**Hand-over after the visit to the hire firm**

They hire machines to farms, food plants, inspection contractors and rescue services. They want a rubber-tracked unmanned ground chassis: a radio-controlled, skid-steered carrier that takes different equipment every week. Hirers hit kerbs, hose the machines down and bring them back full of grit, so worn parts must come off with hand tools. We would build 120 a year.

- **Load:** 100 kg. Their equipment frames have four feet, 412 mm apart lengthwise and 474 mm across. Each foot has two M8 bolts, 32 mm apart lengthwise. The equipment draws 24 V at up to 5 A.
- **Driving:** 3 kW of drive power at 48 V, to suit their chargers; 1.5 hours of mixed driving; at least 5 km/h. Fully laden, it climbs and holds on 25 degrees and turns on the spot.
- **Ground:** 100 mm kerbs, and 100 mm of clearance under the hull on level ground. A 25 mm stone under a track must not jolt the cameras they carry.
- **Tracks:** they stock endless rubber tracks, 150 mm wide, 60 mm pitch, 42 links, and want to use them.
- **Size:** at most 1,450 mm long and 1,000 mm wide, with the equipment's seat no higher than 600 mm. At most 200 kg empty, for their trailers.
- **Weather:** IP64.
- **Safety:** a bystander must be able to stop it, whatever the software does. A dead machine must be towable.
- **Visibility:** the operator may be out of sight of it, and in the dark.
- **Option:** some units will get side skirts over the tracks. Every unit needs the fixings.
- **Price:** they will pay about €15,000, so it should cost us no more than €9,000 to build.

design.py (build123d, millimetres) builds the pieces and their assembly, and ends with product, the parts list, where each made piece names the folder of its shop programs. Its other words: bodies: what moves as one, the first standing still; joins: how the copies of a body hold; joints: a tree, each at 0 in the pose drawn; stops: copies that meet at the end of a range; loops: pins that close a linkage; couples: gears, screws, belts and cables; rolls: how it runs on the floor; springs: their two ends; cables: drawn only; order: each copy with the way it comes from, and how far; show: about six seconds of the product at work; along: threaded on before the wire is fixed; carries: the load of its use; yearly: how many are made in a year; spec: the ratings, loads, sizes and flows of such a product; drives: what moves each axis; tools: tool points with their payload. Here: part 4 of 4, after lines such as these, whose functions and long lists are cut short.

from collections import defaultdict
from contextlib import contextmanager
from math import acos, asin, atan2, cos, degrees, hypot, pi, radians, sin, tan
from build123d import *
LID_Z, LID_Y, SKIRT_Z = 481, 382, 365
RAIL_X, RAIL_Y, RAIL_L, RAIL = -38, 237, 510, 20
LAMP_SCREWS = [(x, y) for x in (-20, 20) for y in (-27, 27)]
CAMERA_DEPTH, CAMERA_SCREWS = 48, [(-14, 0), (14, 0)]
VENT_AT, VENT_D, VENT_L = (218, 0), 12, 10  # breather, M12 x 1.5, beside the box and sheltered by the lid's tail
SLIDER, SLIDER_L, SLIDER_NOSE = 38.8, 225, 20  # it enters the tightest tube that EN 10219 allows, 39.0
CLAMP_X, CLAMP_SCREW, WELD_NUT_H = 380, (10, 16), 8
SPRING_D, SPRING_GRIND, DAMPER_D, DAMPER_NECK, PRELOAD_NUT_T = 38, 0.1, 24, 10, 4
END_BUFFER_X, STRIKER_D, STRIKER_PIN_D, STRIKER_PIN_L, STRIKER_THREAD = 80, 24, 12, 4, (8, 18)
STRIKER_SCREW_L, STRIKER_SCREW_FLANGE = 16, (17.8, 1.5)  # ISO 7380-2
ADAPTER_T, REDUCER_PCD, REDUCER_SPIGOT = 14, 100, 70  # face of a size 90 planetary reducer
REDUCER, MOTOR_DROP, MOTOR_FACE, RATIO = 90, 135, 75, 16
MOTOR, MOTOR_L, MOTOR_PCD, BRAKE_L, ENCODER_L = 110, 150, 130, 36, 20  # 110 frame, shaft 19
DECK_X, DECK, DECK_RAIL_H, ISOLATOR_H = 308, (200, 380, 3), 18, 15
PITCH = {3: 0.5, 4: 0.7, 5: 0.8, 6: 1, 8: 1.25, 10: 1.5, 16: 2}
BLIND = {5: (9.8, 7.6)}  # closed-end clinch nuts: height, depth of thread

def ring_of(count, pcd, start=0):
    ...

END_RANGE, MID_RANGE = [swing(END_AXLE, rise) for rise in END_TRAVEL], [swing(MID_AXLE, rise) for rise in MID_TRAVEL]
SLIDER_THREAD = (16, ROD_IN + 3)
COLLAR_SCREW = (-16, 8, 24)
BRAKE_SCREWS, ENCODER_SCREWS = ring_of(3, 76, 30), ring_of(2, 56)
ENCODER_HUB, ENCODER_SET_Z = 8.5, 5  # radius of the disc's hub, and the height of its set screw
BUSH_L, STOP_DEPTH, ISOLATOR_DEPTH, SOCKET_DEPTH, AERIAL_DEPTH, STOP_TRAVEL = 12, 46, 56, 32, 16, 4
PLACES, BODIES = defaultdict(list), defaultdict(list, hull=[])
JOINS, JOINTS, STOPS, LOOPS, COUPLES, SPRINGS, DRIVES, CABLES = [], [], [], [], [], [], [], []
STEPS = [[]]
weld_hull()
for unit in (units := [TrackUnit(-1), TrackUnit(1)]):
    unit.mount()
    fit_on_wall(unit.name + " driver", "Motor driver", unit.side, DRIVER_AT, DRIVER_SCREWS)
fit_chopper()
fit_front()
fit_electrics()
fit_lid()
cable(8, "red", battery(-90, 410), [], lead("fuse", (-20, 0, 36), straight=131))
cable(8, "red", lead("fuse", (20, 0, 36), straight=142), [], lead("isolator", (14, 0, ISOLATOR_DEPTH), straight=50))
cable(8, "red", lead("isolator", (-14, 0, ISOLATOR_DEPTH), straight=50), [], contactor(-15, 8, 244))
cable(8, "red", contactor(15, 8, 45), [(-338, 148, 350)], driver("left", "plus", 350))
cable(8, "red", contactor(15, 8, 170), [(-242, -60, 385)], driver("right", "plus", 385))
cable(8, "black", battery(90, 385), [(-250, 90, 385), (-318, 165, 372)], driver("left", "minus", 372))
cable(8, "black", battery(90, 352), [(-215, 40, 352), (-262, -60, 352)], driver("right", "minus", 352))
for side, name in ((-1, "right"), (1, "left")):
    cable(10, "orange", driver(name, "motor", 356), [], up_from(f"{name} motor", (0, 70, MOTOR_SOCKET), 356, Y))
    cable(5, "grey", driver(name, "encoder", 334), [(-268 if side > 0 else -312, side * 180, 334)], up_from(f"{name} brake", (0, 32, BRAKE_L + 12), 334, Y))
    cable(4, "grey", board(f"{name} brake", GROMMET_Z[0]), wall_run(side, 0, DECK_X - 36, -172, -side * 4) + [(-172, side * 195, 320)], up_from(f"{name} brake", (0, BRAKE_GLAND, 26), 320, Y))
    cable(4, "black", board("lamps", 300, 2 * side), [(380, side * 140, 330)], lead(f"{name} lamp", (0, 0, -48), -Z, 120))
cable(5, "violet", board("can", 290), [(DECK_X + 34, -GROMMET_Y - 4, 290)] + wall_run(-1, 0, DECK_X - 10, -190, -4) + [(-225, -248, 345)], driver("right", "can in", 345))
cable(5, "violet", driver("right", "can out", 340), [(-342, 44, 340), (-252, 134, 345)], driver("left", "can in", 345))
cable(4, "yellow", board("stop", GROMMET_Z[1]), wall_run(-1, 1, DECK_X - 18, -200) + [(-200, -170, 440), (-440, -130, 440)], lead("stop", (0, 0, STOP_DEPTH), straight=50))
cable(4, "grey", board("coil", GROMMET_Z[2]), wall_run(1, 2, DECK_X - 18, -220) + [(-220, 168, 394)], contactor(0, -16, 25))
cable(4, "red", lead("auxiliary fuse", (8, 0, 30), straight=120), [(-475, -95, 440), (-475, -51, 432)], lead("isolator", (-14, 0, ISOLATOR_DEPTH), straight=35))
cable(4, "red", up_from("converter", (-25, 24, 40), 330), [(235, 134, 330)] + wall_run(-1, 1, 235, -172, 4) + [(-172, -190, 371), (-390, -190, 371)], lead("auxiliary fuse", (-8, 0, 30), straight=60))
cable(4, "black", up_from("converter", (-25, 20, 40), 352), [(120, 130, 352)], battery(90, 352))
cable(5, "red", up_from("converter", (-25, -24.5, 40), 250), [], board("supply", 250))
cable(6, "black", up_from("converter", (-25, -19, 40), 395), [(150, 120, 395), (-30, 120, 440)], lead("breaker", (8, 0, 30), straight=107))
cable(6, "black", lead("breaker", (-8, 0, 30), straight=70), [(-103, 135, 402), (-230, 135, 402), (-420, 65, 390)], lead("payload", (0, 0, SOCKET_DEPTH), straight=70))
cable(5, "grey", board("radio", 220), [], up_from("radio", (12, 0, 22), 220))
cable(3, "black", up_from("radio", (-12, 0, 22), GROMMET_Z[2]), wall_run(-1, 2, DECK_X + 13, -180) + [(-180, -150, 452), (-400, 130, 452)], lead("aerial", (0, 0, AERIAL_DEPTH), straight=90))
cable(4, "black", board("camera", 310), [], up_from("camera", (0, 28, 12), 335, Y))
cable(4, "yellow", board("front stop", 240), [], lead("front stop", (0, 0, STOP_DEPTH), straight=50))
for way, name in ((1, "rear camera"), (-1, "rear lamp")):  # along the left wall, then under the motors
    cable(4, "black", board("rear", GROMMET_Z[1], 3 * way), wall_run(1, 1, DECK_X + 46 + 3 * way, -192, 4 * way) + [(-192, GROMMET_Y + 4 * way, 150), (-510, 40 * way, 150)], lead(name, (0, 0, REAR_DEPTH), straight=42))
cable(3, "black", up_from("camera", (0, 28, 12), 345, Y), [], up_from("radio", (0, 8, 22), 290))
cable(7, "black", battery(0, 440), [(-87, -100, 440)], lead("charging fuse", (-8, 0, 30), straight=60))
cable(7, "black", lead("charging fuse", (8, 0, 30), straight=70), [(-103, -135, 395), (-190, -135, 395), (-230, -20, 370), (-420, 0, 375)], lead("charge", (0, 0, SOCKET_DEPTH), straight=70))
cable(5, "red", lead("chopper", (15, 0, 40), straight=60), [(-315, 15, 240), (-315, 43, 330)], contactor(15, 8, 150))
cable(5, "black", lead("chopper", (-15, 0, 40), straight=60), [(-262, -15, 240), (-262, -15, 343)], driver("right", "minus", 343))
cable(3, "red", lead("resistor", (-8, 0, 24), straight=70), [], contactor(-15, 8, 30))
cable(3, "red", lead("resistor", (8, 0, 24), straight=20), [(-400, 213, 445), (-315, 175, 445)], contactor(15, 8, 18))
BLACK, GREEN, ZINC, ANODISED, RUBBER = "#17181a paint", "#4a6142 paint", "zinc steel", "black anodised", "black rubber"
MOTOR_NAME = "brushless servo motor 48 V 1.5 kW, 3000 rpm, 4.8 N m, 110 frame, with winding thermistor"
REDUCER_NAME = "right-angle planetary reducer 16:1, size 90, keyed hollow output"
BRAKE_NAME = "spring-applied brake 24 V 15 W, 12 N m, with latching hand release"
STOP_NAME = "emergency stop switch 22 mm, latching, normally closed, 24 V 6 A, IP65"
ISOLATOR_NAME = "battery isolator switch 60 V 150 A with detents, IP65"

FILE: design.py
ENCODER_NAME = "incremental encoder 2500 lines with commutation tracks, 5 V"


def made(folder, material, finish, **more):
    return {"folder": folder, "material": material, "finish": finish, **more}


def bought(name, material, finish, grams, **more):
    return {"bought": name, "material": material, "finish": finish, "grams": grams, **more}


def thread(d, start, end, male=False, pitch=None):
    return {"male": male, "d": d, "pitch": pitch or PITCH[d], "from": list(start), "to": list(end)}


def tapped(d, spots, start, end):
    return [thread(d, (x, y, start), (x, y, end)) for x, y in spots]


ARM_BUMP = {"front": END_RANGE[1], "second": MID_RANGE[1], "third": MID_RANGE[1], "rear": END_RANGE[1]}


def over_a_ridge(distance, lifted):
    arms = {f"{side} {name} arm": round(0.85 * bump) * (name in lifted) for side in ("left", "right") for name, bump in ARM_BUMP.items()}
    return {"move": {"roll": distance, **arms}, "seconds": 0.55, "steady": True}


BUSH_THREAD = [thread(22, (0, 0, 0), (0, 0, -BUSH_L), True, 1.5)]
DAMPER_THREAD = [thread(DAMPER_D, (0, 0, DAMPER_NECK), (0, 0, 35), True, 1.5)]

product = {
    "name": "Rubber-tracked unmanned ground chassis",
    "yearly": 120,
    "pieces": {
        "Belly": made("belly", "mild steel S235", BLACK),
        "Hull side": made("hull_side", "mild steel S235", BLACK),
        "Wall rib": made("wall_rib", "mild steel S235", BLACK),
        "Wall doubler": made("wall_doubler", "mild steel S235", BLACK),
        "Towing eye": made("towing_eye", "mild steel S235", BLACK),
        "Cross frame": made("cross_frame", "mild steel S235", BLACK),
        "Left fender": made("left_fender", "steel DC01", BLACK),
        "Right fender": made("right_fender", "steel DC01", BLACK),
        "Skirt bracket": made("skirt_bracket", "steel DC01", BLACK),
        "Lid lug": made("lid_lug", "mild steel S235", BLACK),
        "Battery tray": made("battery_tray", "steel DC01", BLACK),
        "Deck rail": made("deck_rail", "steel DC01", BLACK),
        "Battery strap": made("battery_strap", "steel DC01", ZINC),
        "Battery pad": made("battery_pad", "foam", RUBBER),
        "Deck": made("deck", "aluminium 5052-H32", "aluminium"),
        "Controller board": made("controller_board", "FR4", "green plastic"),
        "Switch box": made("switch_box", "steel DC01", GREEN),
        "Port gasket": made("port_gasket", "rubber EPDM", RUBBER),
        "Lamp gasket": made("lamp_gasket", "rubber EPDM", RUBBER),
        "Hood flange": made("hood_flange", "mild steel S235", BLACK),
        "Hood": made("hood", "mild steel S235", BLACK),
        "Port frame": made("port_frame", "aluminium 6061-T6", GREEN),
        "Window": made("window", "acrylic", "clear"),
        "Camera bracket": made("camera_bracket", "steel DC01", BLACK),

        "Lid": made("lid", "steel DC01", GREEN),
        "Lid stiffener": made("lid_stiffener", "steel DC01", GREEN),
        "Lid boss": made("lid_boss", "mild steel S235", GREEN),
        "Rail": made("rail", "aluminium 6063-T6", "aluminium"),
        "Rail nut": made("rail_nut", "aluminium 6061-T6", "aluminium"),
        "Hatch": made("hatch", "aluminium 5052-H32", "aluminium"),
        "Hatch gasket": made("hatch_gasket", "foam", RUBBER),
        "Beam": made("beam", "mild steel S235", BLACK),
        "Roller post": made("roller_post", "mild steel S235", BLACK),
        "Outrigger": made("outrigger", "mild steel S235", BLACK),
        "Guide": made("guide", "mild steel S235", BLACK),
        "Guide outrigger": made("guide_outrigger", "mild steel S235", BLACK),
        "Guide pad": made("guide_pad", "mild steel S235", BLACK),
        "Short boss": made("short_boss", "mild steel S235", BLACK),
        "Long boss": made("long_boss", "mild steel S235", BLACK),
        "Mounting strap": made("mounting_strap", "mild steel S235", BLACK),
        "Damper lug": made("damper_lug", "mild steel S235", BLACK),
        "Packer": made("packer", "mild steel S235", BLACK),
        "Tension lug": made("tension_lug", "structural steel S355", BLACK),
        "Skirt post": made("skirt_post", "mild steel S235", BLACK),
        "Short skirt post": made("short_skirt_post", "mild steel S235", BLACK),
        "Slider": made("slider", "aluminium 6061-T6", ANODISED, threads=[thread(16, (-SLIDER_L, 0, 0), (SLIDER_THREAD[1] - SLIDER_L, 0, 0))]),
        "End arm": made("end_arm", "structural steel S355", BLACK),
        "Bell crank": made("bell_crank", "structural steel S355", BLACK),
        "Striker": made("striker", "aluminium 6061-T6", ANODISED),
        "Pivot bush": made("pivot_bush", "phosphor bronze", "bronze"),
        "Pivot pin": made("pivot_pin", "stainless steel 303", "stainless steel"),
        "Short journal": made("short_journal", "stainless steel 303", "stainless steel"),
        "Long journal": made("long_journal", "stainless steel 303", "stainless steel"),
        "Pivot cap": made("pivot_cap", "stainless steel 303", "stainless steel"),
        "Axle": made("axle", "steel C45", ZINC),
        "Narrow fork spacer": made("narrow_fork_spacer", "aluminium 6061-T6", ANODISED),
        "Wide fork spacer": made("wide_fork_spacer", "aluminium 6061-T6", ANODISED),
        "Short wheel spacer": made("short_wheel_spacer", "aluminium 6061-T6", ANODISED),
        "Long wheel spacer": made("long_wheel_spacer", "aluminium 6061-T6", ANODISED),
        "Hub cap": made("hub_cap", "aluminium 6061-T6", ANODISED),
        "Eye spacer": made("eye_spacer", "aluminium 6061-T6", ANODISED),
        "Short eye pin": made("short_eye_pin", "stainless steel 303", "stainless steel"),
        "Middle eye pin": made("middle_eye_pin", "stainless steel 303", "stainless steel"),
        "Long eye pin": made("long_eye_pin", "stainless steel 303", "stainless steel"),
        "Wheel sleeve": made("wheel_sleeve", "aluminium 6061-T6", ANODISED),
        "Wheel": made("wheel", "PA6-GF30", "black plastic"),
        "Return roller": made("return_roller", "PA6-GF30", "black plastic"),
        "End spring": made("end_spring", "spring steel", BLACK),
        "Middle spring": made("middle_spring", "spring steel", BLACK),
        "Bearing housing": made("bearing_housing", "aluminium 6061-T6", ANODISED),
        "Bearing spacer": made("bearing_spacer", "aluminium 6061-T6", "aluminium"),
        "Housing gasket": made("housing_gasket", "rubber NBR", RUBBER),
        "Reducer adapter": made("reducer_adapter", "aluminium 6061-T6", "aluminium"),
        "Sprocket shaft": made("sprocket_shaft", "alloy steel 42CrMo4", "steel"),
        "Sprocket hub": made("sprocket_hub", "steel C45", BLACK),
        "Sprocket": made("sprocket", "wear steel 450 HB", BLACK),
        "End cap": made("end_cap", "steel C45", BLACK),
        "Track": bought("rubber track 150 x 60 x 42 links, steel cords and core bars", "rubber NR", "#2b2b2d rubber", 10500),
        "Lid seal": bought("EPDM sponge strip 15 x 10, self-adhesive, cut and joined", "foam", RUBBER, 80),
        "End damper": bought("oil damper 114 x 37, threaded body", "aluminium", "aluminium", 75, threads=DAMPER_THREAD),
        "End damper rod": bought("oil damper 114 x 37, threaded body", "steel", "chrome", 70),
        "Middle damper": bought("oil damper 149 x 57, threaded body", "aluminium", "aluminium", 95, threads=DAMPER_THREAD),
        "Middle damper rod": bought("oil damper 149 x 57, threaded body", "steel", "chrome", 80),
        "Preload nut": bought("damper preload nut M24x1.5", "aluminium", "aluminium", 7, threads=[thread(DAMPER_D, (0, 0, 0), (0, 0, PRELOAD_NUT_T), pitch=1.5)]),
        "Bump stop": bought("push-in rubber buffer 20 x 8, 80 Shore A, for an 8 mm hole", "rubber NR", RUBBER, 4),
        "Rebound stop": bought("push-in rubber buffer 16 x 19, 80 Shore A, for an 8 mm hole", "rubber NR", RUBBER, 5),
        "Wheel bearing inner ring": {"bought": "BEARING 6204"},
        "Wheel bearing outer ring": {"bought": "BEARING 6204"},
        "Wheel circlip": bought("circlip DIN 472 47x1.75", "spring steel", "blackened steel", 7, flexible=True),
        "Drive bearing inner ring": bought("ball bearing 6206-2RS, 30 x 62 x 16", "steel", "steel", 60),
        "Drive bearing outer ring": bought("ball bearing 6206-2RS, 30 x 62 x 16", "steel", "steel", 140),
        "Housing circlip": bought("circlip DIN 472 62x2", "spring steel", "blackened steel", 11, flexible=True),
        "Lip seal": bought("shaft seal DIN 3760 40x62x7, NBR", "rubber NBR", RUBBER, 20),
        "Key": bought("parallel key DIN 6885 A 8x7x50", "steel", "steel", 21),
        "Reducer": bought(REDUCER_NAME, "aluminium", "aluminium", 3300, threads=tapped(6, ring_of(4, REDUCER_PCD, 45), 0, -14) + [thread(8, (MOTOR_FACE, y, z - MOTOR_DROP), (MOTOR_FACE - 16, y, z - MOTOR_DROP)) for y, z in ring_of(4, MOTOR_PCD, 45)]),
        "Reducer output": bought(REDUCER_NAME, "steel", "steel", 1000),
        "Reducer input": bought(REDUCER_NAME, "steel", "steel", 300, threads=[thread(5, (COLLAR_SCREW[0], -0.75, COLLAR_SCREW[2]), (COLLAR_SCREW[0], -16, COLLAR_SCREW[2]))]),
        "Motor stator": bought(MOTOR_NAME, "aluminium", BLACK, 3500, threads=tapped(5, BRAKE_SCREWS, -MOTOR_L, 12 - MOTOR_L)),
        "Motor rotor": bought(MOTOR_NAME, "steel", "steel", 1500),
        "Brake": bought(BRAKE_NAME, "steel", ZINC, 1000, threads=tapped(3, ENCODER_SCREWS, BRAKE_L, BRAKE_L - 8)),
        "Brake disc": bought(BRAKE_NAME, "steel", "steel", 110),
        "Brake lever": bought(BRAKE_NAME, "steel", ZINC, 70),
        "Encoder": bought(ENCODER_NAME, "PBT-GF30", "black plastic", 50),
        "Encoder disc": bought(ENCODER_NAME, "aluminium", "aluminium", 8, threads=[thread(3, (0, -4.5, ENCODER_SET_Z), (0, -ENCODER_HUB, ENCODER_SET_Z))]),
        "Encoder set screw": {"bought": "ISO4026 M3x4"},
        "Motor driver": bought("brushless servo driver 48 V, 40 A, 80 A peak, CAN with a switchable terminator, 24 V logic supply, thermistor input", "aluminium", ANODISED, 750),
        "Battery": bought("LiFePO4 battery 48 V 40 Ah, 200 A peak, 40 A of braking current, with protection board and thermistor", "ABS", "#2a4f8f plastic", 16000),
        "Main fuse": bought("fuse 100 A 80 V in its covered holder", "PA6-GF30", "black plastic", 90),
        "Contactor": bought("contactor 200 A, coil 24 V 6 W", "PA6-GF30", "grey plastic", 400),
        "Auxiliary fuse": bought("fuse 10 A 80 V in its covered holder", "PA6-GF30", "black plastic", 25),
        "Charging fuse": bought("fuse 20 A 80 V in its covered holder", "PA6-GF30", "black plastic", 25),
        "Payload breaker": bought("electronic circuit breaker 24 V 7.5 A, current limiting, blocks reverse feed", "PA6-GF30", "grey plastic", 30),
        "Brake chopper": bought("brake chopper 58 V with its 2.2 ohm resistor, aluminium clad, 300 W, 1.5 kW for 60 s", "aluminium", "aluminium", 800),
        "Precharge resistor": bought("precharge resistor 470 ohm 10 W, aluminium clad", "aluminium", "brass", 20),
        "Converter": bought("DC converter 48 V to 24 V 15 A, current limited", "aluminium", "aluminium", 420),
        "Radio link": bought("radio receiver 2.4 GHz, 9 channels, S.BUS, with video downlink for two cameras, 5 V 1.5 W", "ABS", "black plastic", 20),
        "Lamp": bought("sealed LED lamp 24 V 5 W", "aluminium", "dark grey plastic", 130, threads=tapped(4, LAMP_SCREWS, 0, -8)),
        "Camera": bought("video camera 24 V 2 W", "aluminium", ANODISED, 90, threads=tapped(4, CAMERA_SCREWS, 0, 10)),
        "Stop switch": bought(STOP_NAME, "PA6", "black plastic", 40, threads=BUSH_THREAD),
        "Stop button": bought(STOP_NAME, "PA6", "red plastic", 15),
        "Isolator": bought(ISOLATOR_NAME, "PA6-GF30", "black plastic", 180, threads=[thread(22, (0, 0, 0), (0, 0, BUSH_L), True, 1.5)]),
        "Isolator knob": bought(ISOLATOR_NAME, "PA6", "black plastic", 10),
        "Socket": bought("charging socket 22 mm with cap, 2 pins, key A, 60 V 20 A, IP67", "PA6", "black plastic", 28, threads=BUSH_THREAD),
        "Payload socket": bought("outlet socket 22 mm with cap, 3 sleeves, key B, 24 V 10 A, IP67", "PA6", "black plastic", 24, threads=BUSH_THREAD),
        "Aerial": bought("puck aerial 2.4 GHz", "ASA", "black plastic", 35, threads=BUSH_THREAD),
        "Rear camera": bought("sealed reversing camera 22 mm, 24 V 2 W, picture 120 x 90 degrees, IP67", "aluminium", ANODISED, 60, threads=BUSH_THREAD),
        "Rear lamp": bought("sealed LED lamp 22 mm, 24 V 5 W, IP67", "aluminium", "dark grey plastic", 50, threads=BUSH_THREAD),
        "Panel nut": bought("panel nut M22x1.5", "brass", "chrome", 10, threads=[thread(22, (0, 0, 0), (0, 0, 5), pitch=1.5)]),
        "Panel seal": bought("rubber washer 22 x 30 x 1.5", "rubber EPDM", RUBBER, 1),
        "Vent": bought("breather vent M12x1.5 with membrane and O-ring, 4 l/min at 70 mbar, IP67", "PA6", "black plastic", 2, threads=[thread(VENT_D, (0, 0, 0), (0, 0, -VENT_L), True, 1.5)]),
        "Vent nut": {"bought": "ISO4035 M12x1.5"},
        "Deck isolator": bought("rubber mount 20 x 15, M6 stud and M6 socket", "rubber NR", RUBBER, 14, threads=[thread(6, (0, 0, 0), (0, 0, -8), True), thread(6, (0, 0, ISOLATOR_H), (0, 0, ISOLATOR_H - 8))]),
        "Edge guard": bought("rubber edge trim for 2.5 mm sheet, cut and joined", "rubber EPDM", RUBBER, 35),
        "Blind nut M5": bought("closed-end self-clinching nut M5", "steel", ZINC, 3, threads=[thread(5, (0, 0, -0.9), (0, 0, BLIND[5][1]))]),
        "Sealing washer M4": bought("bonded sealing washer M4, steel with NBR lip", "steel", ZINC, 0.2),
        "Sealing washer M8": bought("bonded sealing washer M8, steel with NBR lip", "steel", "blackened steel", 0.6),
        "Wall stud": {"bought": "STUD M5x15", "finish": "blackened steel"},
        "Drive stud": {"bought": "STUD M5x20", "finish": "blackened steel"},
        "Wall nut": {"bought": "ISO7040 M5"},
        "Sprocket nut": {"bought": "ISO7040 M8", "finish": "blackened steel"},
        "Hatch screw": {"bought": "ISO10642 M5x16", "finish": "stainless steel"},
        "Hatch spacer": bought("spacer ring 5.3 x 10 x 3.5", "aluminium", "aluminium", 0.5),
        "Grommet": bought("rubber grommet for a 24 mm hole", "rubber EPDM", RUBBER, 2),
        "Lid ring": {"bought": "ORING 12x1.5"},
        "Skirt washer": bought("self-adhesive rubber washer 6 x 16 x 1.5, bevelled", "rubber EPDM", RUBBER, 0.3),
        "Frame dowel": {"bought": "ISO2338 8x10"},
        "Weld nut": bought("hexagon weld nut DIN 929 M10", "steel", BLACK, 10, threads=tapped(CLAMP_SCREW[0], [(0, 0)], 0, WELD_NUT_H)),
        "Clamp screw": {"bought": "ISO4017 M10x16", "finish": "blackened steel"},
        "Tension rod": {"bought": "ROD M16x200"},
        "Tension nut": {"bought": "ISO4032 M16", "finish": "blackened steel"},
        "Rod lock nut": {"bought": "ISO4035 M16"},
        "E-clip": {"bought": "DIN6799 6"},
        "Clinch nut M4": {"bought": "CLINCH M4"},
        "Clinch nut M5": {"bought": "CLINCH M5"},
        "Clinch nut M6": {"bought": "CLINCH M6"},
        "Standoff": {"bought": "STANDOFF M3x12"},
        "Pivot screw": {"bought": "ISO7380 M10x16"},
        "Axle screw": {"bought": "ISO7380 M8x20", "finish": "blackened steel"},
        "Striker screw": bought("flanged button screw ISO 7380-2 M8x16, 10.9, with thread lock patch", "steel", "blackened steel", 10,
                                threads=[thread(STRIKER_THREAD[0], (0, 0, 0), (0, 0, -STRIKER_SCREW_L), True)]),
        "Rail screw": {"bought": "ISO4762 M6x25", "finish": "blackened steel"},
        "Collar screw": {"bought": "ISO4762 M5x20", "finish": "blackened steel"},
        "Lid screw": {"bought": "ISO7380 M5x8", "finish": "blackened steel"},
        "Front screw": {"bought": "ISO7380 M4x12"},
        "Screw M4": {"bought": "ISO7380 M4x10"},
        "Screw M6": {"bought": "ISO7380 M6x10"},
        "Screw M3": {"bought": "ISO4762 M3x8"},
        "Frame screw": {"bought": "ISO4762 M8x12"},
        "Reducer screw": {"bought": "ISO4762 M6x16"},
        "Motor screw": {"bought": "ISO4762 M8x25"},
        "Brake screw": {"bought": "ISO4762 M5x45"},
        "Housing screw": {"bought": "ISO4762 M8x35", "finish": "blackened steel"},
        "Sprocket bolt": {"bought": "ISO4017 M8x30", "finish": "blackened steel"},
        "End bolt": {"bought": "ISO4017 M10x25", "finish": "blackened steel"},
    },
    "bodies": dict(BODIES),
    "joins": JOINS,
    "joints": JOINTS,
    "stops": STOPS,
    "loops": LOOPS,
    "couples": COUPLES,
    "springs": SPRINGS,
    "drives": DRIVES,
    # The sprockets roll in the tracks, and the tracks on the floor; it also steers by running them at different speeds
    "rolls": {"along": [1, 0, 0], "wheels": [["right sprocket", "Sprocket-1"], ["left sprocket", "Sprocket-2"]]},
    # The payload stands on both rails
    "tools": [{"on": "Rail-1", "at": [RAIL_X, 0, LID_Z + RAIL], "payload_kg": 100}],
    "carries": [{"on": ["Rail-1", "Rail-2"], "newtons": 1000}],
    "cables": CABLES,
    "order": STEPS[0],
    "show": [
        {"light": True, "seconds": 0.3},
        {"move": {"roll": 500}, "seconds": 1, "steady": True},
        *[over_a_ridge(700 + 200 * k, arms) for k, arms in enumerate([["front"], ["second"], ["second", "third"], ["third"], ["rear"], []])],
        {"move": {"roll": 0}, "seconds": 2},
    ],
    "spec": {"size": [1278, 866, 500], "grams": 150000, "volts": 48, "watts": 3000, "ip": 64, "run_hours": 1.5},
}
